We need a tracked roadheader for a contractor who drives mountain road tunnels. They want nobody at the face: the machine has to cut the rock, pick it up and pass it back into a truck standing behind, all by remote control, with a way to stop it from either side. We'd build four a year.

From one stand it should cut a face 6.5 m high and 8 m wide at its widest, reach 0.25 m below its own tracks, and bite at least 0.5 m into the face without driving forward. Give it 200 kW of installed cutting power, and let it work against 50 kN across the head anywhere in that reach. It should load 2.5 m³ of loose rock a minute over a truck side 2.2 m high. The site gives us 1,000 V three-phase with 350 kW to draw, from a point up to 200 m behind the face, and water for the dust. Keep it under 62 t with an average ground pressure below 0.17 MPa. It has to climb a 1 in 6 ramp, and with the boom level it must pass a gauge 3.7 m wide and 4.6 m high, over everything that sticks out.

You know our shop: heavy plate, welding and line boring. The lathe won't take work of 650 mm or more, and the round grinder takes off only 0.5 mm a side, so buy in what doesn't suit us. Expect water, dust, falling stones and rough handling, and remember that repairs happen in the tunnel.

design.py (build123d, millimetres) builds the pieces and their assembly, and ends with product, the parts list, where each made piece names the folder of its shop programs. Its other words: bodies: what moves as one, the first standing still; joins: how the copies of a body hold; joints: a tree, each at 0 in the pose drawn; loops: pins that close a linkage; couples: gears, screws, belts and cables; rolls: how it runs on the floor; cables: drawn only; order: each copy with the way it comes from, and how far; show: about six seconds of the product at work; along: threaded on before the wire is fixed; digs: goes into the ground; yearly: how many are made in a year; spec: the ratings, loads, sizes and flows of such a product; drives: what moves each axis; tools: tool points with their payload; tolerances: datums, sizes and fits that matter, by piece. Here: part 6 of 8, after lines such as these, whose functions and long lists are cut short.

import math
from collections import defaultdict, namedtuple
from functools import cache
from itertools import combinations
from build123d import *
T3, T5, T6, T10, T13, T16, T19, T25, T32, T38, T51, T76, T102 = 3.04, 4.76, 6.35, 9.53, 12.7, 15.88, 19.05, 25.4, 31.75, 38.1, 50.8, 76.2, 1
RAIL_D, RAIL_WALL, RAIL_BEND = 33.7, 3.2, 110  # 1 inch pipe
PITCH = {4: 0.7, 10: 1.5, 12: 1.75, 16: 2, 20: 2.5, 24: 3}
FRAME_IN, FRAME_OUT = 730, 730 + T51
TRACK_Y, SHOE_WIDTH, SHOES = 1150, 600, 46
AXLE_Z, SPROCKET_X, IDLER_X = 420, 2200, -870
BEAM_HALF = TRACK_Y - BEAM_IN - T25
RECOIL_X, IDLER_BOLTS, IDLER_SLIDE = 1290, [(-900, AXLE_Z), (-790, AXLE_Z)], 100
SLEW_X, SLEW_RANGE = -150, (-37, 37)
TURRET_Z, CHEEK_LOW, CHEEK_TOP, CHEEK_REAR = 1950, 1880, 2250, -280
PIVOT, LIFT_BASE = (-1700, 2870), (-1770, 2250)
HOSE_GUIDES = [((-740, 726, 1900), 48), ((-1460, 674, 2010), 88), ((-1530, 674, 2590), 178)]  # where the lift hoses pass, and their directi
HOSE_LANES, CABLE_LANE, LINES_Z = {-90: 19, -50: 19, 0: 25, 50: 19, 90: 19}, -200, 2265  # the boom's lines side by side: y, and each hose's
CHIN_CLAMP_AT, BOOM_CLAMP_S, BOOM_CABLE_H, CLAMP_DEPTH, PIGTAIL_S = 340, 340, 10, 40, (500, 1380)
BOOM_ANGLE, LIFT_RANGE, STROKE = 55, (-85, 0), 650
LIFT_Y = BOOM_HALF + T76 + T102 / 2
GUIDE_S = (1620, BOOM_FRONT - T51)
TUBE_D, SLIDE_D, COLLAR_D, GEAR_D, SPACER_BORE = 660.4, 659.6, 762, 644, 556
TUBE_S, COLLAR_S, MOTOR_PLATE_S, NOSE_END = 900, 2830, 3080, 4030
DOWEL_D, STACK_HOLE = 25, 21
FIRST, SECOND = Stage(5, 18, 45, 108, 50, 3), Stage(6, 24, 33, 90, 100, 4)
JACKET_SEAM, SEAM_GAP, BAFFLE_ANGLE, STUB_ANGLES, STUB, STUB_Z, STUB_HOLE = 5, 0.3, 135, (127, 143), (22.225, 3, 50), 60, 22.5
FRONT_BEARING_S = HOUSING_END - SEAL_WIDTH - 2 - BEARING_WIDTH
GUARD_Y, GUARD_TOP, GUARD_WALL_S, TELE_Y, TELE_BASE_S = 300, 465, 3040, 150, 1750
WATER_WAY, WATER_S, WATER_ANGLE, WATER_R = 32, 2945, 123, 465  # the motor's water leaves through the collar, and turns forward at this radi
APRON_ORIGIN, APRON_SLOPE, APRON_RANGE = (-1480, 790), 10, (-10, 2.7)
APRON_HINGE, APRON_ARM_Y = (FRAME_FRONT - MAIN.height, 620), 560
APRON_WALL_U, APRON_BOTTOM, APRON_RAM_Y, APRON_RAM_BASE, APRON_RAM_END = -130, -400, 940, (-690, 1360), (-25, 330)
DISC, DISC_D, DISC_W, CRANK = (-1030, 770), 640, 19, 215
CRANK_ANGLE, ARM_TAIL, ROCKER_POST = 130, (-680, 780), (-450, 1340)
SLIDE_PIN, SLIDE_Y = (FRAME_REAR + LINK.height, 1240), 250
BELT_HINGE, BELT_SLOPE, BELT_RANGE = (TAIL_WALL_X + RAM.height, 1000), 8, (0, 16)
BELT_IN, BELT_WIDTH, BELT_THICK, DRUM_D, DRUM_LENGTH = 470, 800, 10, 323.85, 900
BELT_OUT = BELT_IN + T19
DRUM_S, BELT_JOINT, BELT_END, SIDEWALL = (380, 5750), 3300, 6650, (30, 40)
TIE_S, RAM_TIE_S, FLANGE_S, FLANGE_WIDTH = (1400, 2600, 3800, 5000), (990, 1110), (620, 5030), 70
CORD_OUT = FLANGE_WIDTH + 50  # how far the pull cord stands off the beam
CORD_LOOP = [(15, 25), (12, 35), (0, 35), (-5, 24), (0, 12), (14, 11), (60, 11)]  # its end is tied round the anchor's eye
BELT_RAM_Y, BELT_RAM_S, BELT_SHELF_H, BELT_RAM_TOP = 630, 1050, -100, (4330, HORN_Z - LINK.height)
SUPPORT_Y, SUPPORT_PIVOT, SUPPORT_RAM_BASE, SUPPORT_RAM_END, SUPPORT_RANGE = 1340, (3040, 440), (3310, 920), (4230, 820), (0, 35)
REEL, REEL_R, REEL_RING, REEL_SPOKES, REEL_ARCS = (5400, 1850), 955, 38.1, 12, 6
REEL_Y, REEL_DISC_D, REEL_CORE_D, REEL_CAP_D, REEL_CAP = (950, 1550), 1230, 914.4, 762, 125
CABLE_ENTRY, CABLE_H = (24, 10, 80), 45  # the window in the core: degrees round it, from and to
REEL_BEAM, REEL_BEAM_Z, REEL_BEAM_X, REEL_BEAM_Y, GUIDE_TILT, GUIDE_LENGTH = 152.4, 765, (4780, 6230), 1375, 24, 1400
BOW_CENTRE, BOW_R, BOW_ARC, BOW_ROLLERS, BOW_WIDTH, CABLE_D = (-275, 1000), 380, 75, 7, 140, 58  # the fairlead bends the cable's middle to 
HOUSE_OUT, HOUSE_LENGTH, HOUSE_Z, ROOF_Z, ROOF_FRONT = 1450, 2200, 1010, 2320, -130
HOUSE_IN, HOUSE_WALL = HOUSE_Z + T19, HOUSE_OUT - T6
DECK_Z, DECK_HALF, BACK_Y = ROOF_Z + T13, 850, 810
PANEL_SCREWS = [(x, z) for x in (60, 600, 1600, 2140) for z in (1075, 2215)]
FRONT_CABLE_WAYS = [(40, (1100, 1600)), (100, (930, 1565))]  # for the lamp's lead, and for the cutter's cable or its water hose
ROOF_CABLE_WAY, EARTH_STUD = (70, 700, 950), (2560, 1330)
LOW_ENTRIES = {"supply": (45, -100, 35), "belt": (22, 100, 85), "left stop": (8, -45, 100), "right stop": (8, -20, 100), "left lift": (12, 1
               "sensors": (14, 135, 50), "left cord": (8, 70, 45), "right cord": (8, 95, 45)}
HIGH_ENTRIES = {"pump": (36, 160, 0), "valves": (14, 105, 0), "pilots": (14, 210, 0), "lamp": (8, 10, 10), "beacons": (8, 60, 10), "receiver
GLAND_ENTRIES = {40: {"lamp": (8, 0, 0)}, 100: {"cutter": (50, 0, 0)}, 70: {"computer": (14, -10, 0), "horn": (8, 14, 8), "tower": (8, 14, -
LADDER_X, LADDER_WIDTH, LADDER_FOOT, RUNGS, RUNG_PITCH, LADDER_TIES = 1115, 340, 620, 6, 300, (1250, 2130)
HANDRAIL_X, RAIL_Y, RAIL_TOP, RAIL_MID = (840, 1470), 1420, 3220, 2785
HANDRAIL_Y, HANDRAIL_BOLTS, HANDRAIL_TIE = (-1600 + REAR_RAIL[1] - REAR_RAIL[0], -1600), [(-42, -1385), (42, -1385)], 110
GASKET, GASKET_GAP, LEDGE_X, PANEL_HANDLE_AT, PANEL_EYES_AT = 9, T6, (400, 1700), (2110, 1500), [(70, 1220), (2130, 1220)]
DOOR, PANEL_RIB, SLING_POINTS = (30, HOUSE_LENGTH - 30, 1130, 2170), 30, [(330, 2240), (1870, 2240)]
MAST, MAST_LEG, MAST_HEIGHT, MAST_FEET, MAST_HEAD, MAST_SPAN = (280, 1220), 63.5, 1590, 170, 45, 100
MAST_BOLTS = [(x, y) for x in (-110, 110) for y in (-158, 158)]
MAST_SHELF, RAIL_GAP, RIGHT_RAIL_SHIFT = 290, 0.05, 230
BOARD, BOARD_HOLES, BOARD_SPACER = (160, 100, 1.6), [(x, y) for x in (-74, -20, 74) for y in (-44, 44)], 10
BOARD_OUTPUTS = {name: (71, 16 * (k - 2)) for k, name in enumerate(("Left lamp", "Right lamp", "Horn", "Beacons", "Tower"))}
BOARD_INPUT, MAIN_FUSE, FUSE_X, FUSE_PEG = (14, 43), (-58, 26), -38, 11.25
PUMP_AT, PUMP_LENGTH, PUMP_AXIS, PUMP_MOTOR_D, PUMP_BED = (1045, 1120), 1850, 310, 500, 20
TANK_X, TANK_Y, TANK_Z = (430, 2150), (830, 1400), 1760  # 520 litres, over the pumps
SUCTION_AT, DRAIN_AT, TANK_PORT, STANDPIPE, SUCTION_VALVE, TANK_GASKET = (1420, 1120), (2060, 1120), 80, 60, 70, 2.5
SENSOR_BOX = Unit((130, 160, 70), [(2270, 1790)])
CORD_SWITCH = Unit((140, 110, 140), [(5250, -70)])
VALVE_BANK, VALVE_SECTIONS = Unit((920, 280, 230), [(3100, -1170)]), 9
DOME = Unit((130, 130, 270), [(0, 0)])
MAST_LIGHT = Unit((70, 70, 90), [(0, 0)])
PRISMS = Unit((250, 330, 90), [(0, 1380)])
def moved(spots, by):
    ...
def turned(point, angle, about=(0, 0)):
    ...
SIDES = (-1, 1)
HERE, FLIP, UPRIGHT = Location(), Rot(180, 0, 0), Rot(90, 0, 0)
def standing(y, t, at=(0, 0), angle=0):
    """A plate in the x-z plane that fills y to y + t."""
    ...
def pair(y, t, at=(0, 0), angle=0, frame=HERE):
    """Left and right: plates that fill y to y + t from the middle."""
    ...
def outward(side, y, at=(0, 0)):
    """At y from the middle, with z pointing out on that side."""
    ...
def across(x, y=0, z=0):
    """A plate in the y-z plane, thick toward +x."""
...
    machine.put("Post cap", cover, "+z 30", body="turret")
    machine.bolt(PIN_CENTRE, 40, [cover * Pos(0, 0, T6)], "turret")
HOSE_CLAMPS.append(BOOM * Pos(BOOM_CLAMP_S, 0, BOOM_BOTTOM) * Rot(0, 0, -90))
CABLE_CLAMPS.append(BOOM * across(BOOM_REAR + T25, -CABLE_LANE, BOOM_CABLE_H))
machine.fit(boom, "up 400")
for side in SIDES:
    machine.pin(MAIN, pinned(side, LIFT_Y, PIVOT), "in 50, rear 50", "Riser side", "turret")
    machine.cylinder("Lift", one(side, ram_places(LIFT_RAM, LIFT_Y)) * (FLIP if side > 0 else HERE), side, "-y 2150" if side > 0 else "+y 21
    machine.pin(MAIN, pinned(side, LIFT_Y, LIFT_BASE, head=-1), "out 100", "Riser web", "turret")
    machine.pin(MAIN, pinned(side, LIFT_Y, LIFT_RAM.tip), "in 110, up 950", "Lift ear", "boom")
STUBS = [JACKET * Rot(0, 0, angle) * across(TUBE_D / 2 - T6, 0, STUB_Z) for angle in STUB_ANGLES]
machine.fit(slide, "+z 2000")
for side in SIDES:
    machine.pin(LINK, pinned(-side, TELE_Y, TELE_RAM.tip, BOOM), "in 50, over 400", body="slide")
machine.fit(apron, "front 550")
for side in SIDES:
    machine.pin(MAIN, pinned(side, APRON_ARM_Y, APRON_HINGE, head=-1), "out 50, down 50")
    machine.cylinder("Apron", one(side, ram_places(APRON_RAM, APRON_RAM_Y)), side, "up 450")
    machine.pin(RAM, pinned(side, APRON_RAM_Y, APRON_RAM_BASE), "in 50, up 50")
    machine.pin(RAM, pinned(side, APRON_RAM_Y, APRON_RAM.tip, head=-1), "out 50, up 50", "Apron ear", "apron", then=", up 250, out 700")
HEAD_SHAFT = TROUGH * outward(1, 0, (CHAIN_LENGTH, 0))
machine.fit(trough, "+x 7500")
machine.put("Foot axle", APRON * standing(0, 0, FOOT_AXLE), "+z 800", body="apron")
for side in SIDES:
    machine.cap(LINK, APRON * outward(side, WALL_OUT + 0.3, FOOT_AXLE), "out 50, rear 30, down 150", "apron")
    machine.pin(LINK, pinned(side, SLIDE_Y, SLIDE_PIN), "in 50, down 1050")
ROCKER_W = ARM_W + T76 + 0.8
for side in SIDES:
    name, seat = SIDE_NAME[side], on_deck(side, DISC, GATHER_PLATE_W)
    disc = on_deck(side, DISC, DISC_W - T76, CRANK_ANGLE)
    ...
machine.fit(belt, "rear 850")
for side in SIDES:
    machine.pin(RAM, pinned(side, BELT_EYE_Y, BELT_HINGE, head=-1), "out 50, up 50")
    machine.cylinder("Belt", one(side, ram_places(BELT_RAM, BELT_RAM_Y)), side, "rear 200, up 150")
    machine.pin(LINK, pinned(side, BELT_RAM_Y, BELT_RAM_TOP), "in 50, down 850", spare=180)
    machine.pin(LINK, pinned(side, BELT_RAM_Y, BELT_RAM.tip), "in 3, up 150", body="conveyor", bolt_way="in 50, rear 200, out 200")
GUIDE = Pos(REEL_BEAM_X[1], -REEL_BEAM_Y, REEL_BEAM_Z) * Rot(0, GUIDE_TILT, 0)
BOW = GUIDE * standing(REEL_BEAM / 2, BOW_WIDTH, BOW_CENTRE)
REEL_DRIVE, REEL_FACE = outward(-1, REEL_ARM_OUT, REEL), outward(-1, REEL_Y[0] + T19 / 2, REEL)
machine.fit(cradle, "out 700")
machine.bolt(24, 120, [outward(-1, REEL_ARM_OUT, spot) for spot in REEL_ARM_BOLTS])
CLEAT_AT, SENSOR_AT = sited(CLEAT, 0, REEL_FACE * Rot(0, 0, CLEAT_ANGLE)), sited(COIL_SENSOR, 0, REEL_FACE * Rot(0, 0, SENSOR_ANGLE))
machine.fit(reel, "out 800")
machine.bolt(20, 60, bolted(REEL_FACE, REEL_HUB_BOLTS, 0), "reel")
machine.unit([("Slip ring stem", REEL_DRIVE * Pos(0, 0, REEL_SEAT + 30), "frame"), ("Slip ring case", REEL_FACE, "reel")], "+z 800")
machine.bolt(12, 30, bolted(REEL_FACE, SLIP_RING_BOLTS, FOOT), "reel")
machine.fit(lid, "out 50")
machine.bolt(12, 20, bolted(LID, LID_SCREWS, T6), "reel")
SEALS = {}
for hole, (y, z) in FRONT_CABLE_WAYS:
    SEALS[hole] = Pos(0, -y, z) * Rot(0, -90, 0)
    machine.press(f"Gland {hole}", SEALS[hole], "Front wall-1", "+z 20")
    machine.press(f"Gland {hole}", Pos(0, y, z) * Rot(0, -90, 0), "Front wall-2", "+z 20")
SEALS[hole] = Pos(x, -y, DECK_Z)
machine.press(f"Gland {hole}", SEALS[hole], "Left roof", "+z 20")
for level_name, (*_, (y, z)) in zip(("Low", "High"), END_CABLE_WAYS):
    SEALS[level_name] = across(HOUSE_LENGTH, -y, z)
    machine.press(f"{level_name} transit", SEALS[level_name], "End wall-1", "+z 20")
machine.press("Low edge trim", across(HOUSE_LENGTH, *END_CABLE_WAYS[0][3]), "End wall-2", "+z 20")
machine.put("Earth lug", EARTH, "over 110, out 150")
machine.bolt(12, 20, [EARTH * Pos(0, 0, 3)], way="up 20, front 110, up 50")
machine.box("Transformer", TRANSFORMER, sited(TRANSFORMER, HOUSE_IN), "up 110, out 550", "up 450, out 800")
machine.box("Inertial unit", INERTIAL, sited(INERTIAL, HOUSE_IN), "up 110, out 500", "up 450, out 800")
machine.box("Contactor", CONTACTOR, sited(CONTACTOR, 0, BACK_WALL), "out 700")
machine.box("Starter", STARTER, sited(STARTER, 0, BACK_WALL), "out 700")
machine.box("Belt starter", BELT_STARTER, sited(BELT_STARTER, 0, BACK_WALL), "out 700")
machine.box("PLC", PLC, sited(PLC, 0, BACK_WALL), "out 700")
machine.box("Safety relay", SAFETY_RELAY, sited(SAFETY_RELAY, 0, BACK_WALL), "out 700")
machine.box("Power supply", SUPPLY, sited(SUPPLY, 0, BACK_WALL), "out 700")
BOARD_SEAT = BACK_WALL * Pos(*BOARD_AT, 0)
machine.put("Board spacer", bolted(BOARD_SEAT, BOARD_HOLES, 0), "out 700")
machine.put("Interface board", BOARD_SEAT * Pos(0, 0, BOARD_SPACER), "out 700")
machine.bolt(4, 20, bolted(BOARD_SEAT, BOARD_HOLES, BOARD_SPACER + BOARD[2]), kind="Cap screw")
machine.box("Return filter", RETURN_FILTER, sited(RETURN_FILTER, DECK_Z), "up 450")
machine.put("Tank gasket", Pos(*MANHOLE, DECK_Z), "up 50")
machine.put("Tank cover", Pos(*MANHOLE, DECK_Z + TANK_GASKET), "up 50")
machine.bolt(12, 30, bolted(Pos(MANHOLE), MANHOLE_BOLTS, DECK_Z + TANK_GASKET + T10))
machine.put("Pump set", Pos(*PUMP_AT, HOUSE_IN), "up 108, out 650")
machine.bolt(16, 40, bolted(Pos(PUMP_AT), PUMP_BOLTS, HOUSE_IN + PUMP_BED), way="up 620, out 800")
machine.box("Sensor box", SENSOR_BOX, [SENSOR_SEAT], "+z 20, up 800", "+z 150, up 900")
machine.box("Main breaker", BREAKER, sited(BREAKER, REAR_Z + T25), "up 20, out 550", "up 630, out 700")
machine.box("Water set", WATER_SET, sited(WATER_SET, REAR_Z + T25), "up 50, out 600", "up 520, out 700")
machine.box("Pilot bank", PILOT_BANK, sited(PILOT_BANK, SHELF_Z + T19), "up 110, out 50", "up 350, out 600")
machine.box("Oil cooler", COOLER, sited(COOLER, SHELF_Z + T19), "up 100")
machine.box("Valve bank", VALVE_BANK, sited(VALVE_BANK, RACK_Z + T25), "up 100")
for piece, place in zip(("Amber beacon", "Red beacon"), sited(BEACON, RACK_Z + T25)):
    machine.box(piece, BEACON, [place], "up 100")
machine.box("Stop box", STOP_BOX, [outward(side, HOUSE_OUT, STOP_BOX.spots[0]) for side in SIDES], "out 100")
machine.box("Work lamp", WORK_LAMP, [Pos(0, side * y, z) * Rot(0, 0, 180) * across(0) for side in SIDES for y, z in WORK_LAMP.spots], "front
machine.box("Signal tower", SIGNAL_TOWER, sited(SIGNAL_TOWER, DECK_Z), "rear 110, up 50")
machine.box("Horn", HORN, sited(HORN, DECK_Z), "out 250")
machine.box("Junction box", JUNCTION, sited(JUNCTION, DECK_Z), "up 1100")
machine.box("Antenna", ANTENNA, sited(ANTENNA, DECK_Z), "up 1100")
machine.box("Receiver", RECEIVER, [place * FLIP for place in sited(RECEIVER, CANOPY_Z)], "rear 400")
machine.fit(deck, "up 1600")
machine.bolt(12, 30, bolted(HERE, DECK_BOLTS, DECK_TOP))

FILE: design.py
for side in SIDES:
    mast, foot = Bench(f"{SIDE_NAME[side]} mast", "frame", side), Pos(MAST[0], side * MAST[1], DECK_Z)
    inboard = foot * Rot(0, 0, 180 * (side < 0)) * outward(-1, MAST_SPAN + MAST_LEG / 2)
    mast.weld("Mast foot", foot)
    legs = [foot * Pos(0, way * MAST_SPAN, T16) * Rot(0, 0, turn) * Pos(-MAST_FEET, 0, 0) * Rot(0, MAST_LEAN, 0) for way in (side, -side) for turn in (0, 180)]
    *outboard_legs, front_leg, rear_leg = mast.weld("Mast leg", legs, "up 100", "Mast foot")
    mast.weld("Mast shelf", foot * Pos(0, 0, MAST_SHELF) * Rot(0, 0, 90), "up 50", "Mast leg")
    mast.weld("Mast head", foot * Pos(0, 0, T16 + MAST_HEIGHT), "up 50", "Mast leg")
    mast.weld("Prism plate", inboard, "rear 50", front_leg, rear_leg)
    mast.weld("Cheek plate", one(side, pair(MAST_SPAN + MAST_LEG / 2, T10, (0, 130), frame=foot)), "out 50", *outboard_legs)
    mast.weld("Mast head", one(side, pair(MAST_SPAN + MAST_LEG / 2, T13, (0, T16 + MAST_HEIGHT - 145), frame=foot)), "out 50", *outboard_legs)
    mast.box("Prisms", PRISMS, sited(PRISMS, T13, inboard), "+z 50")
    mast.box("Dome camera", DOME, sited(DOME, MAST_SHELF + T13, foot * Rot(0, 0, 90)), "front 400")
    if side > 0:
        mast.box("Mast light", MAST_LIGHT, sited(MAST_LIGHT, T16 + MAST_HEIGHT + T13, foot), "up 50")
    machine.fit(mast, "up 1100")
    machine.bolt(12, 30, bolted(foot, MAST_BOLTS, T16))

    panel = Bench(f"{SIDE_NAME[side]} panel", "frame", side)
    panel.weld("Side panel", one(side, pair(HOUSE_WALL, T6)))
    panel.weld("Panel handle", outward(side, HOUSE_OUT, PANEL_HANDLE_AT), "+z 50", "Side panel")
    panel.weld("Panel eye", [Pos(x, side * HOUSE_OUT, z) * Rot(0, 0, 90 * side) * UPRIGHT for x, z in PANEL_EYES_AT], "out 50", "Side panel")
    panel.weld("Panel rib", [one(side, both_level(z - T13 / 2, T13)) for z in (DOOR[2] + 20, DOOR[3] - 20)], "in 50", "Side panel")
    for piece, spots in (("Panel stop", PANEL_SCREWS), ("Sling boss", SLING_POINTS)):
        panel.weld(piece, [outward(side, HOUSE_WALL - GASKET_GAP, spot) for spot in spots], "in 50", "Side panel")
    if side < 0:
        stringers = [LADDER_X + way * (LADDER_WIDTH + LADDER_TUBE[0]) / 2 for way in SIDES]
        ladder_y = -HOUSE_OUT - LADDER_GAP - LADDER_TUBE[1] / 2
        panel.weld("Ladder tie", [outward(-1, HOUSE_OUT, (x, z)) for x in stringers for z in LADDER_TIES], "up 50", "Side panel")
        panel.weld("Stringer", [Pos(x, ladder_y, LADDER_FOOT) for x in stringers], "up 50", "Ladder tie")
        panel.weld("Rung", [Pos(LADDER_X, ladder_y, LADDER_FOOT + 50 + k * RUNG_PITCH) * Rot(0, 90, 0) for k in range(RUNGS)], "up 50", *panel.every("Stringer"))
        panel.weld("Handrail", [Pos(x, 0, 0) for x in HANDRAIL_X], "out 200", "Side panel")
        panel.weld("Handrail foot", [Pos(x, 0, DECK_Z) for x in HANDRAIL_X], "in 350", "Handrail")
        panel.weld("Short mid rail", [outward(-1, RAIL_D / 2 + RAIL_GAP - HANDRAIL_Y[0], (x, DECK_Z + HANDRAIL_TIE)) for x in HANDRAIL_X], "rear 50", "Handrail")
    machine.put("Panel gasket", one(side, pair(DOOR_IN + T13, GASKET)), "out 50", f"Door frame-{1 + (side > 0)}", join="glue")
    machine.fit(panel, "out 400")
    machine.bolt(12, 30, [outward(side, HOUSE_OUT, spot) for spot in PANEL_SCREWS])
machine.bolt(12, 30, [bolt for x in HANDRAIL_X for bolt in bolted(Pos(x, 0, 0), HANDRAIL_BOLTS, DECK_TOP)])


# ================================================================ The product

S355, WEAR, ALLOY, RACEWAY, CAST, BRONZE = "structural steel S355", "wear steel 450 HB", "alloy steel 42CrMo4", "bearing steel 100Cr6", "cast steel", "phosphor bronze"
GEAR_STEEL = "case-hardening steel 20MnCr5"
YELLOW, RED, GREY, DARK, WHITE, BARE, PALE = "#f4bd32 paint", "#d8261c paint", "#8b8d8e paint", "#26262a paint", "#f2f2ee paint", "steel", "#f4efdc paint"
RUSTY, MUDDY, WORN = "#4a382e paint", "#3a322c paint", "#96702f paint"


def made(material, finish, *names):
    return {name: {"folder": name.lower().replace(" ", "_"), "material": material, "finish": finish} for name in names}


def bought(what, kg, finish, material="steel", threads=()):
    return {"bought": what, "finish": finish, "material": material, "grams": round(1000 * kg), **({"threads": list(threads)} if threads else {})}


def sockets(size, spots, *spans):
    """The tapped holes of a bought unit, each span from the mouth inward."""
    return [{"male": False, "d": size, "pitch": PITCH[size], "from": [x, y, a], "to": [x, y, b]} for x, y in spots for a, b in spans]


def two_parts(what, first, second):
    """The fixed and the moving part of one bought unit, each as (piece, kg, finish[, threads])."""
    return {part[0]: bought(what, *part[1:3], threads=part[3] if len(part) > 3 else ()) for part in (first, second)}


def cylinder(name, ram, barrel_kg, rod_kg):
    stroke = travel(ram)[1] - travel(ram)[0]
    return two_parts(f"hydraulic cylinder {ram.bore}/{ram.rod} x {stroke}, 21 MPa, with length sensor and counterbalance valve", (f"{name} barrel", barrel_kg, YELLOW), (f"{name} rod", rod_kg, "chrome"))


def stud(size, pitch, length):
    """The thread under a bought plug's collar."""
    return [{"male": True, "d": size, "pitch": pitch, "from": [0, 0, 0], "to": [0, 0, -length]}]


def both_ends(half, depth):
    return (half, half - depth), (-half, depth - half)


YOKE_THREADS = [*sockets(24, moved(IDLER_BOLTS, (-IDLER_X, -AXLE_Z)), *both_ends(BEAM_HALF - 0.3, 45)),
                {"male": False, "d": 24, "pitch": PITCH[24], "from": [RECOIL_X - IDLER_X, 0, 0], "to": [RECOIL_X - IDLER_X - 45, 0, 0]}]

SPECIAL = {
    **made(ALLOY, RED, "Main pin", "Ram pin", "Link pin", "Crank pin"),
    **made(S355, RED, "Main cap", "Ram cap", "Link cap"),
    **made(BRONZE, "bronze", "Main bush", "Ram bush", "Foot bush", "Guide shoe", "Thrust ring", "Oil dam", "Planet washer", "Thrust pin"),
    **made(S355, "chrome", "Slide tube"),
    **made(ALLOY, BARE, "First sun", "First planet"),
    **made(GEAR_STEEL, BARE, "Second sun", "Second planet"),
    **made(RACEWAY, BARE, "First planet pin", "Second planet pin"),
    **made(ALLOY, BARE, "First ring", "Second ring", "First carrier", "Second carrier", "Quill", "Spindle", "Foot axle", "Chain shaft"),
    **made(WEAR, BARE, "Chain sprocket"),
    **made(S355, BARE, "Slot sleeve", "Motor spacer", "Thin spacer", "Thick spacer", "Retainer", "Bearing shim", "Sleeve shim", "Quill shim", "Quill sleeve", "Jacket baffle", "Foot drum", "Sprocket hub", "Drive shaft", "Drum end", "Drum shell"),
    **made(CAST, RUSTY, "Head shell"),
    **made(S355, RUSTY, "Head rim", "Crown cap", "Crown plug"),
    **made(ALLOY, RUSTY, "Head crown"),
    **made(WEAR, RUSTY, "Pick holder"),
    **made(WEAR, "#9a938a paint", "Vane", "Wear bar"),
    **made(ALLOY, WORN, "Sprocket"),
    **made(WEAR, PALE, "Apron deck", "Crank disc"),
    **made(WEAR, "#f6dc8c paint", "Apron lip"),
    **made(WEAR, YELLOW, "Trough floor", "Hopper liner", "Rubbing plate"),
    **made(WEAR, GREY, "Long claw", "Short claw"),
    **made(S355, PALE, "Gathering arm"),
    **made(S355, DARK, "Nip guard"),
    **made(S355, GREY, "Scaffold post", "Scaffold rail", "Scaffold brace"),
    **made("FR4", "green", "Interface board"),
    **cylinder("Lift", LIFT_RAM, 185, 145),
    **cylinder("Slew", SLEW_RAM, 130, 98),
    **cylinder("Telescope", TELE_RAM, 42, 22),
    **cylinder("Apron", APRON_RAM, 48, 36),
    **cylinder("Support", SUPPORT_RAM, 65, 55),
    **cylinder("Belt", BELT_RAM, 34, 21),
    **two_parts("planetary final drive 80 kN m with piston motor and spring brake", ("Final drive case", 220, YELLOW, sockets(20, DRIVE_BOLTS, (0, 40))),
                ("Final drive hub", 330, YELLOW, sockets(20, SPROCKET_BOLTS, (HUB_FACE, HUB_FACE - 40)))),
    **two_parts("track idler 580 with recoil spring and grease tensioner", ("Idler yoke", 270, MUDDY, YOKE_THREADS), ("Idler wheel", 190, WORN)),
    **two_parts("crossed roller slewing bearing 730 x 1110, sealed", ("Slewing inner ring", 215, DARK, sockets(24, INNER_RING_BOLTS, (0, 55))), ("Slewing outer ring", 205, DARK)),
    **two_parts("tapered roller bearing 32040, 200 x 310 x 70", ("Bearing cup", 6, BARE), ("Bearing cone", 13, BARE)),
    **two_parts("water-cooled two-speed motor 1000 V 200/110 kW with thermistors", ("Cutter stator", 1500, GREY), ("Cutter rotor", 600, BARE)),
    **two_parts("radial piston motor 6 kN m with output flange", ("Gather motor", 105, DARK), ("Gather flange", 25, BARE, sockets(20, DISC_BOLTS, (DISC_SEAT, 15.5)))),
    **two_parts("radial piston motor 3.5 kN m with hollow shaft", ("Chain motor", 95, DARK), ("Chain motor shaft", 12, BARE)),
    **two_parts("bevel gear motor 1000 V 11 kW, 92 rpm, with hollow shaft", ("Belt gear motor", 290, YELLOW), ("Belt gear motor shaft", 12, BARE)),
    **two_parts("conveyor tail drum 324 x 900 on a fixed axle, sealed for life", ("Tail axle", 27, BARE, sockets(24, [(0, 0)], *both_ends(BELT_IN, 45))), ("Tail drum", 75, BARE)),
    **two_parts("flange bearing UCF218-56", ("Flange bearing", 7.5, YELLOW), ("Bearing insert", 4, BARE)),
    **two_parts("hollow reel drive 2.5 kN m with hydraulic motor and brake", ("Reel drive", 130, YELLOW), ("Reel hub", 35, YELLOW, sockets(20, REEL_HUB_BOLTS, (REEL_SEAT, 40)))),
    **two_parts("slip ring 1000 V 315 A, three phases, earth, pilot and two signal rings", ("Slip ring stem", 14, GREY), ("Slip ring case", 24, GREY)),
    "Track": bought(f"track chain with {SHOES} double-grouser shoes of {SHOE_WIDTH} mm", 1950, MUDDY),
    "Track roller": bought("track roller 180, sealed for life", 48, MUDDY),  # track, carrier and belt rollers turn on their own axles, and are drawn in one with them
    "Carrier roller": bought("carrier roller 140, sealed for life", 28, MUDDY, threads=sockets(20, [(0, 0)], *both_ends(BEAM_HALF, 40))),
    "Needle bearing": bought("needle roller bearing NK 90/25, 90 x 110 x 25", 0.45, BARE),
    "Spindle seal": bought("cassette shaft seal 280 x 310 x 15", 0.6, "black rubber", "rubber NBR"),  # its lips run on its own sleeve, which grips the spindle
    "Foot seal": bought("shaft seal 60.33 x 82.55 x 9.53, its lips outward", 0.05, "black rubber", "rubber NBR"),
    "Crown O-ring": bought("O-ring 180 x 4", 0.01, "black rubber", "rubber NBR"),
    "Oil plug": bought("taper plug DIN 906 M24 x 1.5, set with thread sealant", 0.04, BARE, threads=stud(24, 1.5, 12)),
    "Breather": bought("gearbox breather with a taper thread M24 x 1.5, filter and check valve", 0.1, BARE, threads=stud(24, 1.5, 14)),
    "Cap screw M24x110": bought("socket head cap screw ISO 4762 M24 x 110, class 12.9", 0.5, BARE, threads=stud(24, PITCH[24], 110)),
    **{f"Dowel {DOWEL_D}x{length}": bought(f"hardened dowel ISO 8734 {DOWEL_D} m6 x {length}", 0.00385 * length, BARE) for length in (140, 180)},
    "Slide wiper": bought("polyurethane scraper strip on a steel back, half ring for 660 mm", 2, "black rubber", "steel"),
    "Grease nipple": bought("grease nipple DIN 71412 A M10", 0.01, BARE, threads=stud(10, PITCH[10], 5.5)),
    "Nut M16": {"bought": "ISO4032 M16"},
    "Set screw": {"bought": "ISO4026 M12x20"},
    "Earth lug": bought("cable lug 50 mm2 for M12", 0.04, "copper", "copper"),
    "Tube plug": bought("ribbed plug for 48.3 mm tube", 0.02, "black rubber", "rubber"),
    "Fixed coupler": bought("right-angle scaffold clip (coupler) EN 74 for 48.3 mm tube, with its clamp bolts", 1.1, GREY),
    "Swivel coupler": bought("swivel scaffold clip (coupler) EN 74 for 48.3 mm tube, with its clamp bolts", 1.2, GREY),
    "Rail clamp": bought("hinged single scaffold clip (half coupler) EN 74 for 48.3 mm tube, with its clamp bolt", 0.7, GREY),
    "Low edge trim": bought("rubber edge trim, cut to length", 0.15, "black rubber", "rubber"),
    **{f"Gland {hole}": bought(f"sealing gland for a {hole} mm hole, IP66, its insert bored for the cables", hole / 500, "black rubber", "rubber EPDM") for hole in GLAND_ENTRIES},
    **{f"{name} transit": bought("multi-cable transit, IP66, its blocks bored for the cables", kg, "black rubber", "rubber EPDM") for name, kg in (("Low", 2.6), ("High", 1.6))},
    "Panel gasket": bought("self-adhesive closed-cell EPDM foam sealing strip 9 mm, cut to length", 0.3, "black rubber", "foam"),
    "Tank gasket": bought("tank cover gasket, 3 mm", 0.25, "black rubber", "rubber NBR"),
    "Pick": bought("round-shank pick, 38 mm, carbide tip, with its friction retainer sleeve", 1.7, "#6b625c paint"),
    "Key": bought("parallel key DIN 6885 A 25 x 14 x 110", 0.29, BARE),
    "Scraper chain": bought("conveyor chain ISO 1977 M160, pitch 100, 150 links, with flights at 500 mm", 520, MUDDY),
    "Belt": bought("chevron belt EP400/3, 800 x 10, for slopes to 30 degrees, with 15 mm cleats, 40 mm sidewalls and a hinged splice", 145, "black rubber", "rubber"),
    "Belt roller": bought("conveyor roller 108 x 900", 11, DARK, threads=sockets(12, [(0, 0)], *both_ends(BELT_IN, 24))),
    "Cable coil": bought("trailing cable 1 kV, 3 x 95 + earth + pilot, 230 m", 1350, "black rubber", "rubber"),
    "Fairlead": bought("weld-on roller bow for 58 mm cable, radius 350, with a closed mouth", 22, YELLOW),
    "Hose clamp": bought("weld-on multi-line clamp for five hoses, with split rubber inserts", 3, DARK),
    "Cable clamp": bought("weld-on clamp for a 50 mm cable, with a split rubber insert", 1.4, DARK),
    "Cable cleat": bought("cable cleat for 58 mm cable", 1.6, GREY, "aluminium"),
    "Coil sensor": bought("Pt100 transmitter with a cable probe, IP67", 0.4, GREY, "aluminium"),
    "Spray bar": bought("spray bar with six nozzles, 1 MPa", 12, DARK),
    "Suction flange": bought("weld-on suction flange SAE 3 with standpipe and shut-off valve", 7, BARE),
    "Drain plug": bought("weld-in drain socket G2 with plug", 1.4, BARE),
    "Supply plug": bought("mains plug 1000 V 315 A in a weld-on holster", 14, GREY),
    "Board spacer": bought("spacer 8 x 4.3 x 10", 0.001, "white plastic", "PA6"),
    "Main breaker": bought("main breaker 1000 V 315 A with fuses, earth-leakage relay and temperature relay, IP65", 120, YELLOW),
    "Contactor": bought("vacuum contactor 1000 V 250 A with overload relay, coil 24 V", 22, GREY),
    "Starter": bought("motor starter 1000 V 125 A with 160 A fuses and overload relay 80 to 110 A, coil 24 V", 11, GREY),
    "Belt starter": bought("motor starter 1000 V 12 A with 16 A fuses and overload relay 7 to 10 A, coil 24 V", 4, GREY),
    "Sensor box": bought("field-bus input box 24 V, sixteen channels, IP67", 1.5, GREY, "aluminium"),
    "Cord switch": bought("latching pull-cord emergency stop switch, two contacts, IP67", 2, YELLOW, "aluminium"),
    "Transformer": bought("transformer 1000/200 V 5 kVA with fuses", 65, GREY),
    "Power supply": bought("power supply 200 V to 24 V 40 A", 3.3, GREY),
    "PLC": bought("PLC 24 V with valve drivers and sensor inputs", 3, GREY),
    "Safety relay": bought("two-channel safety relay 24 V", 0.5, YELLOW),
    "Inertial unit": bought("inertial navigation unit 24 V 15 W", 6, DARK),
    "Pump set": bought("pump set 1000 V 132 kW, water-cooled, with load-sensing pumps of 210 and 160 l/min, 21 MPa, and power limiter set to 110 kW", 1200, GREY),
    "Return filter": bought("tank-top return filter 400 l/min with breather, level and temperature switch", 14, DARK),
    "Water set": bought("hydraulic water pump, 1 MPa, with strainer and flow switch", 130, GREY),
    "Oil cooler": bought("oil cooler with two hydraulic fans", 110, DARK),
    "Valve bank": bought("proportional valve bank 24 V, nine pressure-compensated sections, 21 MPa, the slewing one with an electric pressure limit, 12.5 MPa without current", 105, GREY),
    "Pilot bank": bought("solenoid valve bank 24 V, six sections, 21 MPa, with a reducing valve at 10 MPa for lowering the belt", 80, DARK),
    "Computer": bought("control computer 24 V 200 W in a sealed cabinet", 75, WHITE),
    "Radio": bought("wireless network cabinet 24 V 30 W", 18, WHITE),
    "Receiver": bought("remote-control receiver 24 V with stop channel", 6, WHITE),
    "Scanner": bought("laser scanner 24 V 40 W in a dust hood", 16, DARK),
    "Display": bought("status display 24 V 20 W", 5, WHITE),
    "Camera": bought("camera 24 V 8 W, IP67", 1.5, DARK),
    "Dome camera": bought("dome camera 24 V 12 W, IP67", 2.5, WHITE),
    "Prisms": bought("survey target with four shuttered prisms, 24 V", 6, WHITE),
    "Antenna": bought("antenna 5 GHz on a pole", 5, DARK),
    "Junction box": bought("junction box for the deck's sensors, IP65", 14, "#b08a56 paint"),
    "Lamp box": bought("lamp controller 24 V, IP65", 4, YELLOW),
    "Status lamp": bought("green lamp 24 V 5 W", 0.5, "#8fd08a plastic", "PC"),
    "Mast light": bought("marker lamp 24 V 3 W", 0.3, DARK, "PC"),
    "Amber beacon": bought("amber beacon 24 V 10 W", 2, "#e0701c plastic", "PC"),
    "Red beacon": bought("red beacon 24 V 10 W", 2, "#b01c1c plastic", "PC"),
    "Signal tower": bought("signal tower 24 V 8 W on a pole", 1.8, "#30407c plastic", "PC"),
    "Horn": bought("horn 24 V 15 W", 1.2, WHITE, "ABS"),
    "Stop box": bought("emergency stop button with reset, two contacts", 1, WHITE, "PC"),
    "Work lamp": bought("LED work lamp 24 V 60 W", 3, GREY, "aluminium"),
}


def piece_entry(name):
    """What isn't listed above is a standard screw (class 10.9, set with thread locker), or structural steel in the machine's yellow."""
    kind, _, size = name.rpartition(" ")
    standard = {"Bolt": "ISO4017", "Cap screw": "ISO4762"}.get(kind)
    return SPECIAL.get(name) or ({"bought": f"{standard} {size}"} if standard else made(S355, YELLOW, name)[name])


# Each pack is bolted up empty, its dowel holes are drilled and reamed H7 through all its pieces at once, and the pieces are match-marked
DOWELLED_PACKS = [
    ("Motor plate", "Motor spacer", "First ring", "Thick spacer"),  # rear pack: the ring's teeth set within 0.05 of the motor's axis
    ("Thick spacer", "Thin spacer", "Second ring", "Nose flange"),  # front pack: the ring's teeth and the rear dowels' circle set within 0.05 of the spindle's axis; the nitrided ring's ground holes guide the reamer
    ("Motor plate", "Collar"),  # after the collar is welded to the slide tube
]

# Four planets share the load only as well as their pins stand true, so the seats are bored in one set-up
PIN_SEATS = [{"at": [round(x, 3), round(y, 3), T76 / 2], "size": "H7", "position": 0.04} for x, y in planet_seats(SECOND)]


# ---- Joints

JOINTS, LOOPS, COUPLES, DRIVES = [], [], [], []


def axis_of(place):
    return {"at": [round(c, 4) for c in place.position], "axis": [round(c, 8) + 0.0 for c in place.z_axis.direction]}


def hinge(name, on, moves, place, limits=None):
    """About the place's z."""
    JOINTS.append({"name": name, "type": "hinge", "on": on, "moves": moves, **axis_of(place), **({"range": list(limits)} if limits else {})})


def driven(joint, fixed, moving, copy, rated, speed, brake=True, overload=1):
    """An oil drive gives no more than its relief valve lets it. A cylinder's brake is its counterbalance valve"""
    DRIVES.append({"joint": joint, "by": [f"{fixed}-{copy}", f"{moving}-{copy}"], "rated": rated, "peak": round(overload * rated), "speed": speed, "brake": brake})


def level(at, y=0, frame=HERE):
    return frame * Pos(at[0], y, at[1]) * Rot(-90, 0, 0)


def ram_joints(name, ram, side, place, on, works):
    """The barrel swings on its pin, the rod slides in it, and the rod's eye closes the loop."""
    barrel, piston = (f"{SIDE_NAME[side]} {name} {part}" for part in ("barrel", "rod"))
    hinge(barrel, on, barrel, place, (-80, 80))  # it swings as far as its link takes it, which is less
    JOINTS.append({"name": piston, "type": "slide", "on": barrel, "moves": piston, **axis_of(place * Rot(0, 90, 0)), "range": travel(ram)})
    LOOPS.append({"between": [piston, works], **axis_of(place * Pos(math.dist(ram.base, ram.tip), 0, 0))})


hinge("slew", "frame", "turret", TURRET * Pos(0, 0, TURRET_Z), SLEW_RANGE)
hinge("lift", "turret", "boom", level(PIVOT), LIFT_RANGE)
JOINTS.append({"name": "telescope", "type": "slide", "on": "boom", "moves": "slide", **axis_of(axial(GUIDE_S[1])), "range": [0, STROKE]})
hinge("head", "slide", "head", axial(FRONT_BEARING_S))
hinge("first carrier", "slide", "first carrier", axial(CARRIER1_S))
hinge("cutter rotor", "slide", "cutter rotor", axial(SUN1_S))
for name, stage, s, carrier, sun in (("Second", SECOND, PLANET2_S, "head", "first carrier"), ("First", FIRST, PLANET1_S, "first carrier", "cutter rotor")):
    COUPLES.append({"follows": sun, "drive": carrier, "ratio": 1 + stage.ring / stage.sun, "between": [f"{name} sun-1", f"{name} planet-1"]})
    for k, place in enumerate(planet_places(stage, s), 1):
        planet = f"{name.lower()} planet {k}"
        hinge(planet, carrier, planet, place)
        COUPLES.append({"follows": planet, "drive": carrier, "ratio": -stage.ring / stage.planet, "between": [f"{name} planet-{k}", f"{name} ring-1"]})

hinge("apron", "frame", "apron", level(APRON_HINGE), APRON_RANGE)
hinge("trough", "apron", "trough", level(FOOT_AT), (-15, 15))
LOOPS.append({"between": ["trough", "frame"], "type": "slot", "along": list(TROUGH.x_axis.direction), **axis_of(level(SLIDE_PIN))})
hinge("chain", "trough", "chain shaft", HEAD_SHAFT)
hinge("foot drum", "trough", "foot drum", level(FOOT_AT))
COUPLES.append({"follows": "foot drum", "drive": "chain", "between": ["Foot drum-1", "Chain sprocket-1"], "belt": "Scraper chain-1"})
hinge("belt lift", "frame", "conveyor", standing(0, 0, BELT_HINGE), BELT_RANGE)
hinge("belt", "conveyor", "drive drum", level((DRUM_S[1], 0), 0, BELT))
hinge("tail drum", "conveyor", "tail drum", level((DRUM_S[0], 0), 0, BELT))
COUPLES.append({"follows": "tail drum", "drive": "belt", "between": ["Tail drum-1", "Drum shell-1"], "belt": "Belt-1"})
hinge("reel", "frame", "reel", REEL_FACE)

for k, side in enumerate(SIDES, 1):
    name = SIDE_NAME[side]
    hinge(f"{name} track", "frame", f"{name} sprocket", level((SPROCKET_X, AXLE_Z), side * TRACK_Y))
    hinge(f"{name} idler", "frame", f"{name} idler", level((IDLER_X, AXLE_Z), side * TRACK_Y))
    COUPLES.append({"follows": f"{name} idler", "drive": f"{name} track", "between": [f"Idler wheel-{k}", f"Sprocket-{k}"], "belt": f"Track-{k}"})
    hinge(f"{name} support", "frame", f"{name} support", level(SUPPORT_PIVOT, side * SUPPORT_Y), SUPPORT_RANGE)
    hinge(f"{name} gather", "apron", f"{name} disc", on_deck(side, DISC, 0))
    hinge(f"{name} arm", f"{name} disc", f"{name} arm", on_deck(side, CRANK_PIN, ARM_W))
    hinge(f"{name} rocker", "apron", f"{name} rocker", on_deck(side, ROCKER_POST, ROCKER_W), (-70, 70))
    LOOPS.append({"between": [f"{name} rocker", f"{name} arm"], **axis_of(on_deck(side, ARM_TAIL, ROCKER_W))})
    ram_joints("slew", SLEW_RAM, side, one(side, SLEW_BASES) * Rot(0, 0, 180), "frame", "turret")
    ram_joints("lift", LIFT_RAM, side, one(side, ram_places(LIFT_RAM, LIFT_Y)), "turret", "boom")
    ram_joints("telescope", TELE_RAM, side, one(-side, ram_places(TELE_RAM, TELE_Y, BOOM)), "boom", "slide")
    ram_joints("apron", APRON_RAM, side, one(side, ram_places(APRON_RAM, APRON_RAM_Y)), "frame", "apron")
    ram_joints("belt", BELT_RAM, side, one(side, ram_places(BELT_RAM, BELT_RAM_Y)), "frame", "conveyor")
    ram_joints("support", SUPPORT_RAM, side, one(side, ram_places(SUPPORT_RAM, SUPPORT_Y)), "frame", f"{name} support")
    driven(f"{name} track", "Final drive case", "Final drive hub", k, 80000, 20)
    driven(f"{name} support", "Support barrel", "Support rod", k, 190000, 6)
    driven(f"{name} gather", "Gather motor", "Gather flange", k, 6000, 210, False)

# Ratings of the cylinders' joints: both cylinders at 21 MPa, on their shortest lever; the left one is named for the pair
driven("slew", "Slew barrel", "Slew rod", 1, 465000, 3.8)
driven("lift", "Lift barrel", "Lift rod", 1, 550000, 5)
driven("telescope", "Telescope barrel", "Telescope rod", 1, 330000, 40)
driven("apron", "Apron barrel", "Apron rod", 1, 270000, 3)
driven("belt lift", "Belt barrel", "Belt rod", 1, 190000, 3)
driven("head", "Cutter stator", "Cutter rotor", 1, 41000, 265, False, 2)  # 200 kW at 1470 rpm, through 7 x 4.75
driven("chain", "Chain motor", "Chain motor shaft", 1, 3500, 450, False)
driven("belt", "Belt gear motor", "Belt gear motor shaft", 1, 1050, 550, False, 2)
driven("reel", "Reel drive", "Reel hub", 1, 2500, 20)

# ---- Cables and hoses
#
# 1000 V 3~, 250 A at full load: trailing cable, reel, slip ring (315 A), main breaker (315 A). A wound cable carries less than one that is
# laid out, so a probe in the coil's inner layer opens the breaker at 80 degrees, and the cable is paid out to cut. From the breaker
#   two vacuum contactors (250 A; high and low speed)  - 50 mm cable -  cutter motor, 145 A
#   starter (160 A fuses, relay set to 95 A)  - 36 mm cable -  pump motor, 95 A
#   belt starter (16 A fuses, relay set to 9 A)  - 22 mm cable -  belt motor, 9 A
#   transformer 5 kVA  - 200 V -  power supply
#   earth: the trailing cable's earth core, by the slip ring and the breaker, to the frame's own stud; each motor by its cable's earth core
# 24 V, 40 A from the power supply:
#   safety relay: both stop buttons, both pull cords and the receiver's stop channel, each by its own lead; it drops all contactor and starter coils and the valves' supply
#   PLC: contactor and starter coils, both valve banks (2 A a coil), inertial unit, the lift cylinders' length sensors
#   sensor box, by one bus cable to the PLC: the other ten cylinders' length sensors, the oil's level and temperature switch, the water's flow switch
#   interface board: five switches for the PLC, each with its own fuse, to the two work lamps (2.5 A each), horn, beacons and signal tower
#   computer, by the junction box and the lamp box: radio, antenna, scanner, cameras, prisms, display and lamps
# Oil, 21 MPa: tank, two pumps, valve banks, cooler, return filter. The 210 l/min pump feeds the gathering motors (63 l/min each, each from its own section) and the chain
# motor (79); the 160 l/min pump feeds boom and travel, and water pump and fans (40). The travel and reel brakes are sprung, and let go under drive pressure;
# counterbalance valves hold the cylinders. The PLC lowers the slewing pressure from 21 MPa with the boom at 30 degrees to 12.5 at 55, so that it can't tip the machine;
# the belt is lowered at 10 MPa. Each hose is drawn up to its unit, without its fitting
# Water, 1 MPa: the tunnel's hose plugs into the water set; from there through the jackets of the pump motor, the cutter motor and the nose to the spray bar.

CABLES = []


def lay(d, *stops, count=1, pitch=32):
    """A cable, or several side by side, through points; an Axis is a point that they pass in its direction.

    A name among the stops is the body of those that follow; a Vector, the face that they lie flat on; a number, their pitch."""
    body, face, points = "frame", None, []
    for stop in stops:
        if isinstance(stop, str):
            body = stop
        elif isinstance(stop, Vector):
            face = stop
        elif isinstance(stop, int):
            pitch = stop
        else:
            point, given = (stop.position, stop.direction) if isinstance(stop, Axis) else (Vector(stop), None)
            points.append((body, point, given, face, pitch))
    ways = [(b[1] - a[1]).normalized() for a, b in zip(points, points[1:])]
    aside, runs = Vector(0.01, 1, 0.02), [[] for _ in range(count)]
    for (body, point, given, face, pitch), before, after in zip(points, ways[:1] + ways, ways + ways[-1:]):
        heading = given or (before + after).normalized()
        square = heading.cross(face) if face and heading.cross(face).length > 0.5 else aside - heading * aside.dot(heading)
        aside = square.normalized() * math.copysign(1, square.dot(aside))
        for k, run in enumerate(runs):
            run.append([body, [round(c, 1) for c in point + aside * pitch * (k - (count - 1) / 2)], [round(c, 3) for c in heading]])
    CABLES.extend({"d": d, "finish": "black rubber", "through": run} for run in runs)


def within(frame, *points):
    return [tuple((frame * Pos(point)).position) for point in points]


def sided(side, *points):
    return [(x, side * y, z) for x, y, z in points]


def straight(place, *depths, at=(0, 0)):
    """Along the place's z, through these depths."""
    return [Axis(point, place.z_axis.direction * math.copysign(1, depths[-1] - depths[0])) for point in within(place, *((*at, z) for z in depths))]


def out_through(seal, cable):
    """Straight through its bore in a gland or transit, from inside the switchgear bay."""
    _, x, y = {"Low": LOW_ENTRIES, "High": HIGH_ENTRIES, **GLAND_ENTRIES}[seal][cable]
    return within(SEALS[seal], *((x, y, z) for z in (-45, -18, 12, 35)))


def through_turret(x, y):
    """Up the hose way in the slewing bearing."""
    return [(SLEW_X + x, y, 1720), (SLEW_X + x, y, 1900), "turret", (SLEW_X + x, y, 2110)]


def into_boom(lane):
    """Over the turret's deck, through the clamps in the riser's back and chin, and in a loop to the clamp in the boom's bottom. At any lift the loop stays 300 mm above the flights."""
    (back, chin, bottom), lag = HOSE_CLAMPS, 0.6 * abs(lane)
    return [(-480, lane, 2280), (-850, lane, 2270), *straight(back, 50, -45, at=(lane, 0)), (-1465, lane, 2130), *straight(chin, 50, -45, at=(lane, 0)),
            Axis((-1900, lane, 1770 - lag), (-0.93, 0, 0.37)), "boom", *straight(bottom, -45, 45, at=(lane, 0))]


def pigtail(radius, first, last, steps=8):
    """A loose spiral behind the cutter motor, which the telescope's stroke draws out."""
    (start, end), turn = PIGTAIL_S, (last - first) / steps
    points = [within(axial(start + (end - start) * k / steps), (*turned((radius, 0), first + turn * k), 0))[0] for k in range(steps + 1)]
    return [*points[:steps // 2], "slide", *points[steps // 2:]]


def section_x(section):
    return VALVE_BANK.spots[0][0] + VALVE_BANK.size[0] * ((section + 0.5) / VALVE_SECTIONS - 0.5)


def from_valve(section, side):
    """From the valve bank, over in a loop, down behind the housing and into the frame."""
    x, y, z, column = section_x(section), -1135 + 45 * side, 1560 - 70 * section, 2280 + 35 * side
    fan, top = -960 - 52 * section, 2900 + 40 * (section % 3)
    return [(x, y, 2690), (x - 10, y, top - 90), (x - 170, (y + fan) / 2, top), (column + 150, fan, 2700 + 15 * section), (column + 10, fan, 2300), (column, fan, z + 250), (column, -860, z + 15), (column, -700, z)]


def forward(side, section, dy, dz):
    """Along the frame's side and through the rear portal."""
    z = 1500 - 70 * section if side < 0 else 1330 - 45 * section
    cross_over = [(2200, -480, z), (2120, 250, z)] if side > 0 else []
    return [*from_valve(section, side), *cross_over, *sided(side, (1950, 570 + dy, z), (700, 570 + dy, 1150 + dz), (300, 570 + dy, 1150 + dz))]


def from_pilot(section):
    x = 2883 + 126.7 * section
    return [(x, -1120, 2164), (x, -1110, 2260), (x, -980, 2340), (x, -860, 2200), (x, -850, 1900)]


def on_board(output):
    return within(BOARD_SEAT, (*BOARD_OUTPUTS[output], BOARD_SPACER + BOARD[2]))[0]


def from_sensor_box(k):
    """From the k-th socket in the box's face."""
    x, z = SENSOR_BOX.spots[0][0] + 36 * (k % 3 - 1), SENSOR_BOX.spots[0][1] + 34 * (k // 3 - 1.5)
    return [Axis((x, SENSOR_BOX.size[2] - FRAME_IN, z), (0, 1, 0)), (x, -610 + 10 * k, z)]


def under_trough(k, side):
    """The k-th lead, from the sensor box down the frame's left side; for the right side, on across the frame."""
    x, y = 2160 - 20 * k, -560 + 12 * k
    return [*from_sensor_box(k), (x, y, 1600), *[(x, y + 60, 1220), (x - 10, 300, 1200)] * (side > 0)]


def through_trim(y, z, way):
    """Through the right housing's end wall; way 1 is outward."""
    return straight(across(HOUSE_LENGTH, y, z), -40 * way, 20 * way)


def past_guide(side, k, way):
    """Under the k-th hose guide; way 1 is in its direction."""
    (x, y, z), angle = HOSE_GUIDES[k]
    return Axis((x, side * y, z), (way * math.cos(math.radians(angle)), 0, way * math.sin(math.radians(angle))))


# Power
over_bow = [Axis(within(BOW, (*turned((BOW_R, 0), angle), BOW_WIDTH / 2))[0], (BOW * Rot(0, 0, angle - 90)).x_axis.direction) for angle in (BOW_ARC, BOW_ARC / 2, 0)]
lay(CABLE_D, (5700, -1235, 2615), (6200, -1230, 2410), *over_bow, *within(GUIDE, (75, 148, 780), (15, 151, 590)), Axis(within(GUIDE, (0, REEL_BEAM / 2 + 75, 480))[0], -GUIDE.z_axis.direction))
lay(58, "reel", *within(REEL_FACE, (REEL_CORE_D / 2, -35, CABLE_H), (385, 50, CABLE_H)), *within(CLEAT_AT[0], *((x, 0, CABLE_H) for x in (100, 55, -55, -100))), *within(REEL_FACE, (-20, 290, 60), (-130, 215, 90), (-90, 107, 110)))
lay(6, "reel", *within(SENSOR_AT[0], (-35, 0, 25), (-90, 10, 25)), *within(REEL_FACE, (410, -80, 25), (REEL_CORE_D / 2, -70, 25)))
lay(6, "reel", *within(SENSOR_AT[0], (0, 0, 50), (0, -30, 100), (0, -160, 120)))
from_reel = [(5270, -600, 1830), (5020, -660, 1700), (4800, -738, 1600), (4480, -738, 1520), (4100, -680, 1450), (3300, -620, 1350), (3000, -640, 1280), (2860, -800, 1270), (2860, -960, 1270)]
lay(45, (REEL[0] + 17, -1200, REEL[1]), (REEL[0], -900, REEL[1]), (REEL[0] - 10, -740, REEL[1]), *from_reel)
lay(8, (REEL[0], -1200, REEL[1] + 35), (REEL[0], -900, REEL[1] + 30), (REEL[0] - 10, -740, REEL[1] + 30), *((x, y, z + 32) for x, y, z in from_reel))
lay(12, (EARTH_STUD[0] + 55, -EARTH_STUD[1], 1093), (2660, -EARTH_STUD[1], 1103), (2700, -EARTH_STUD[1], 1130))
lay(45, (2700, -1130, 1300), *out_through("Low", "supply")[::-1], (1300, -1080, 1400), (900, -1000, 1520), (800, -980, 1680), (800, -980, 1790))
for d, start, end in ((45, 480, 610), (36, 910, 1040), (36, 1220, 1340)):
    lay(d, (start, -930, 1950), (end, -930, 1950))
lay(50, (330, -930, 1790), (295, -930, 1680), (190, -930, 1590), *out_through(100, "cutter"), (-110, -915, 1562), (-200, -830, 1560), (-210, -680, 1560), (-190, -220, 1570), *through_turret(-20, -70), (-270, -140, 2262), (-480, CABLE_LANE, 2280),
    (-850, CABLE_LANE, 2275), *straight(CABLE_CLAMPS[0], 50, -45), Axis((-1540, CABLE_LANE, 2660), (-0.4, 0, 0.9)), "boom", *straight(CABLE_CLAMPS[1], -35, 50), *pigtail(230, 80, 530),
    *within(axial(MOTOR_PLATE_S - MOTOR_LENGTH - 160), (-140, -80, 0)))
lay(36, (1130, -950, 2080), (1180, -950, 2190), (1450, -950, 2240), *out_through("High", "pump"), (2330, -760, 2230), (2330, 0, 2230), (2330, 760, 2230), (2330, 1140, 1950), (2340, 1165, 1500),
    *through_trim(1150, 1350, -1), (1950, 1280, 1400), (1200, 1330, 1560), (850, 1230, 1615), Axis((655, 1200, 1615), (-1, 0, 0)))
lay(22, (1480, -920, 1850), (1520, -1000, 1700), (1850, -1020, 1420), *out_through("Low", "belt"), (2560, -880, 1360), (2720, -760, 1360), (2950, -660, 1380), (3560, -640, 1330), (3900, -640, 1150), "conveyor",
    *within(BELT, (560, -580, -235), (900, -520, -240), (3000, -520, -240), (5200, -540, -240), (5500, -560, -240)))
lay(16, (440, -1010, 1790), (440, -1030, 1650), (450, -1100, 1520), (450, -1100, 1409))
lay(12, (690, -1080, 1300), (850, -1060, 1330), (1100, -890, 1590), (1250, -880, 1620))

# 24 V and signals
lay(10, (1410, -880, 1620), (1575, -880, 1620))
lay(8, (1665, -860, 1620), (1780, -845, 1640), (1855, -821, 1646))
lay(8, *within(BOARD_SEAT, (*BOARD_INPUT, BOARD_SPACER + BOARD[2])), (1940, -845, 1760), (1930, -860, 1925))
for output, dy in (("Horn", 0), ("Tower", -16)):
    lay(8, on_board(output), (2050, -850 + dy, 1635 - dy), (2085, -920 + dy, 1720), (2080, -1010 + dy, 2000), (1700, -1050 + dy, 2190), (850, -990 + dy, 2200), *out_through(70, output.lower()),
        (760, -950 + dy, 2420), (900, -970 + dy, 2450), (1300, -990 + dy, 2440), (1435, -990 + dy, 2440))
lay(10, (1620, -900, 1675), (1630, -900, 1800), (1750, -900, 1860), (1760, -900, 1925))
lay(12, (1690, -900, 2000), (1520, -900, 2000))
lay(10, (1800, -900, 1925), (1780, -1000, 1750), (1540, -1120, 1350), (1500, -1130, 1189))
lay(14, (1800, -870, 2075), (1750, -900, 2160), (1500, -1060, 2160), (850, -1000, 2170), (710, -960, 2220), *out_through(70, "computer"), (692, -920, 2430), (700, -800, 2480), (700, -608, 2480))
lay(14, (2070, -900, 2020), (2105, -925, 2050), (2120, -995, 2170), *out_through("High", "valves"), (2420, -1200, 2400), (2520, -1260, 2570), (2640, -1260, 2580))
lay(14, (2070, -880, 2050), (2100, -885, 2085), (2115, -895, 2180), *out_through("High", "pilots"), (2330, -940, 2170), (2560, -1150, 2050), (2820, -1200, 2020))
lay(8, on_board("Beacons"), (2050, -870, 1620), (2100, -1050, 2100), *out_through("High", "beacons"), (2400, -1300, 2400), (2520, -1400, 2540), (3480, -1400, 2530), (3600, -1335, 2550), (3663, -1300, 2560))
lay(8, (3730, -1233, 2560), (3730, -1117, 2560))
for side in SIDES:
    across_machine = [(2280, -880, 1390), (2270, -700, 1400), (2270, 0, 1330), (2270, 700, 1400), (2300, 900, 1420)] if side > 0 else []
    lay(8, (1620, -924, 1620), (1700, -1050, 1560), (2000, -1100, 1390), *out_through("Low", f"{SIDE_NAME[side]} stop"), *across_machine, *sided(side, (2400, 1200, 1420), (2500, 1380, 1420), (2510, HOUSE_OUT, 1420)))
lay(8, on_board("Left lamp"), (2040, -900, 1560), (1900, -1120, 1700), (900, -1130, 1650), (200, -1100, 1600), *out_through(40, "lamp"), (-90, -1160, 1600), (-100, -1205, 1590))
lay(8, on_board("Right lamp"), (2050, -900, 1590), (2090, -1100, 2080), *out_through("High", "lamp"), (2290, -1040, 2290), (2290, -800, 2280), (2290, 800, 2260), (2270, 1180, 1950), (2270, 1200, 1380),
    *through_trim(1170, 1290, -1), (1950, 1330, 1330), (1200, 1385, 1600), (400, 1320, 1700), (110, 1130, 1650), *straight(across(0, *FRONT_CABLE_WAYS[0][1]), 30, -25), (-90, 1160, 1600), (-100, 1205, 1590))
lay(12, (175, -480, 2500), (90, -480, 2500))
lay(12, (965, -450, 2500), (1075, -450, 2500))
lay(14, (1305, -500, 2415), (1480, -500, 2415), (1660, -485, 2600), (1680, -480, 3400), (1680, -480, 3610), (1630, -480, 3665), (1530, -480, 3665))
lay(8, (1500, -580, 3660), (1520, -630, 3655), (1548, -645, 3650))
lay(8, (1400, -380, 3650), (1380, -300, 3660), (1300, -225, 3600), (1250, -300, 3530), (1230, -470, 3530), (1205, -500, 3530))
lay(8, (1450, -380, 3650), (1500, -300, 3660), (1750, -225, 3600), (1860, -300, 3530), (1880, -445, 3530))
lay(8, (1450, -580, 3650), (1450, -700, 3650), (1470, -780, 3600), (1500, -750, 3540))
lay(12, (880, -608, 2450), (950, -760, 2420), (1300, -800, 2400), (1470, -860, 2400), (1490, -940, 2400))
lay(8, (1545, -1000, 2400), (1640, -1150, 2370), (1650, -1300, 2365), (1708, -1340, 2385))
lay(8, (1545, -1020, 2380), (1700, -1190, 2355), (1800, -1240, 2400), (1900, -1250, 2400), (2000, -1290, 2375), (2068, -1330, 2380))
lay(8, (1545, -980, 2420), (1750, -870, 2420), (2180, -870, 2500), (2280, -1050, 2750), (2290, -1075, 2940))
lay(10, (1190, -250, 2450), (1150, 100, 2380), (600, 800, 2370), (0, 980, 2365), (-20, 1200, 2370), (-20, 1300, 2370))
for side in SIDES:
    start = (400, -608, 2470) if side < 0 else (400, 0, 2470)
    lay(8, start, *sided(side, (380, 850, 2420), (290, 1060, 2500), (280, 1110, 2670), (280, 1163, 2680)))
    lay(8, (start[0] - 40, *start[1:]), *sided(side, (340, 850, 2430), (250, 1040, 2700), (250, 1055, 3300), (250, 1060, 3548)))
lay(8, (350, 1063, 3878), (350, 1062, 3950), (310, 1120, 3985), (280, 1186, 3985))
lay(8, (2290, -1130, 2940), (2300, -1170, 2700), (2300, -1160, 2330), *out_through("High", "receiver")[::-1], (2090, -1140, 2100), (1800, -1080, 1750), (1640, -980, 1660), (1630, -924, 1650))
lay(14, (SENSOR_BOX.spots[0][0] - 50, -690, 1710), (2220, -690, 1620), (2275, -790, 1450), (2285, -880, 1330), *out_through("Low", "sensors")[::-1], (2060, -930, 1400), (2020, -900, 1750), (2000, -890, 1925))
for k, lead in enumerate(([(2300, 1060, 1600), (2480, 1080, 1500), (2630, 1080, 1420)], [(2250, 900, 1750), (2250, 920, 2300), (2150, 960, 2400), (1950, 980, 2400), (1900, 1020, 2400)])):  # flow switch, oil switch
    lay(8, *under_trough(k, 1), (2230 + 15 * k, 660, 1440), (2240 + 15 * k, 800, 1560), *lead)
for side in SIDES:
    (switch_s, cord_h), length = CORD_SWITCH.spots[0], CORD_SWITCH.size[0]
    cord = [(TIE_S[0] + s, out) for s, out in CORD_LOOP] + [(switch_s - length / 2 - 30, 0)]
    lay(4, "conveyor", *within(BELT, *sided(side, *((s, BELT_OUT + CORD_OUT + out, cord_h) for s, out in cord))))
    across_frame = [(3560, 630, 1310), (3300, 400, 1290), (3200, -400, 1290)] if side > 0 else [(3560, -610, 1310)]
    lay(8, "conveyor", *within(BELT, *sided(side, (switch_s - length / 2, 530, cord_h - 30), (switch_s - 140, 565, -150), (4950, 575, -235), (4600, 545, -262), (3000, 520, -262), (900, 520, -262), (560, 560, -270))),
        "frame", (3900, side * 610, 1160), *across_frame, (2950, -630, 1350 + 8 * side), (2720, -760, 1325 + 8 * side), (2560, -900, 1315 + 8 * side), *out_through("Low", f"{SIDE_NAME[side]} cord")[::-1],
        (2000, -985 - 8 * side, 1350), (1700, -1010, 1530 + 6 * side), (1620 + 12 * side, -924, 1590))

# Oil and water
lay(76, (*SUCTION_AT, TANK_Z - SUCTION_VALVE), (*SUCTION_AT, HOUSE_IN + PUMP_AXIS + 130))
for y, pump in ((950, [Axis((1500, 990, 1339), (0.4, -1, 0)), (1680, 885, 1310), (1950, 915, 1280)]), (1010, [(1970, 1050, 1300)])):
    lay(38, *pump, *through_trim(y, 1270, 1), (2390, y, 1450), (2410, y, 2050), (y + 1470, 700, 2290), (y + 1470, 0, 2300), (y + 1470, -700, 2330), (y + 1480, -950, 2440),
        (2530, 2 * y - 3060, 2550), (2640, 2 * y - 3120, 2580))
lay(38, Axis((3560, -1120, 2580), (1, 0.6, 0)), (3640, -960, 2590), (3640, -700, 2600), (3560, 0, 2560), (3420, 700, 2420), (3400, 940, 2400))
lay(38, (2720, 1120, 2400), (2000, 1120, 2400))
lay(25, Vector(0, 0, 1), (3400, -1030, 2590), (3400, -940, 2575), (3425, -860, 2470), (3620, -920, 2250), (3720, -1080, 2080), (3680, -1180, 2030), (3580, -1200, 2020), count=2)
lay(25, (2630, 1130, 1335), (2450, 1110, 1260), *through_trim(1100, 1190, -1), (1950, 1270, 1200), (1400, 1310, 1220), (1200, 1290, 1225), Axis((1070, 1290, 1215), (-1, 0, 0)))
lay(25, Axis((420, 943, 1516), (0, -1, 1)), (320, 895, 1610), (130, 920, 1580), *straight(across(0, *FRONT_CABLE_WAYS[1][1]), 30, -35), (-110, 915, 1562), (-200, 830, 1560), (-210, 680, 1560), (-200, 220, 1570),
    *through_turret(-40, 30), (-270, 5, 2265), *into_boom(0), *pigtail(165, -90, 450), *straight(axial(MOTOR_PLATE_S - MOTOR_LENGTH), -150, 0, at=(-60, 180)))
lay(25, "slide", *straight(axial(WATER_S) * Rot(0, 0, WATER_ANGLE) * across(0), 200, COLLAR_D / 2), *straight(BOOM * across(GUARD_WALL_S), -5, 110, at=JACKET_HOSE_WAY),
    *within(STUBS[1], (0, -110, 95), (0, 0, STUB[2] + 12)))
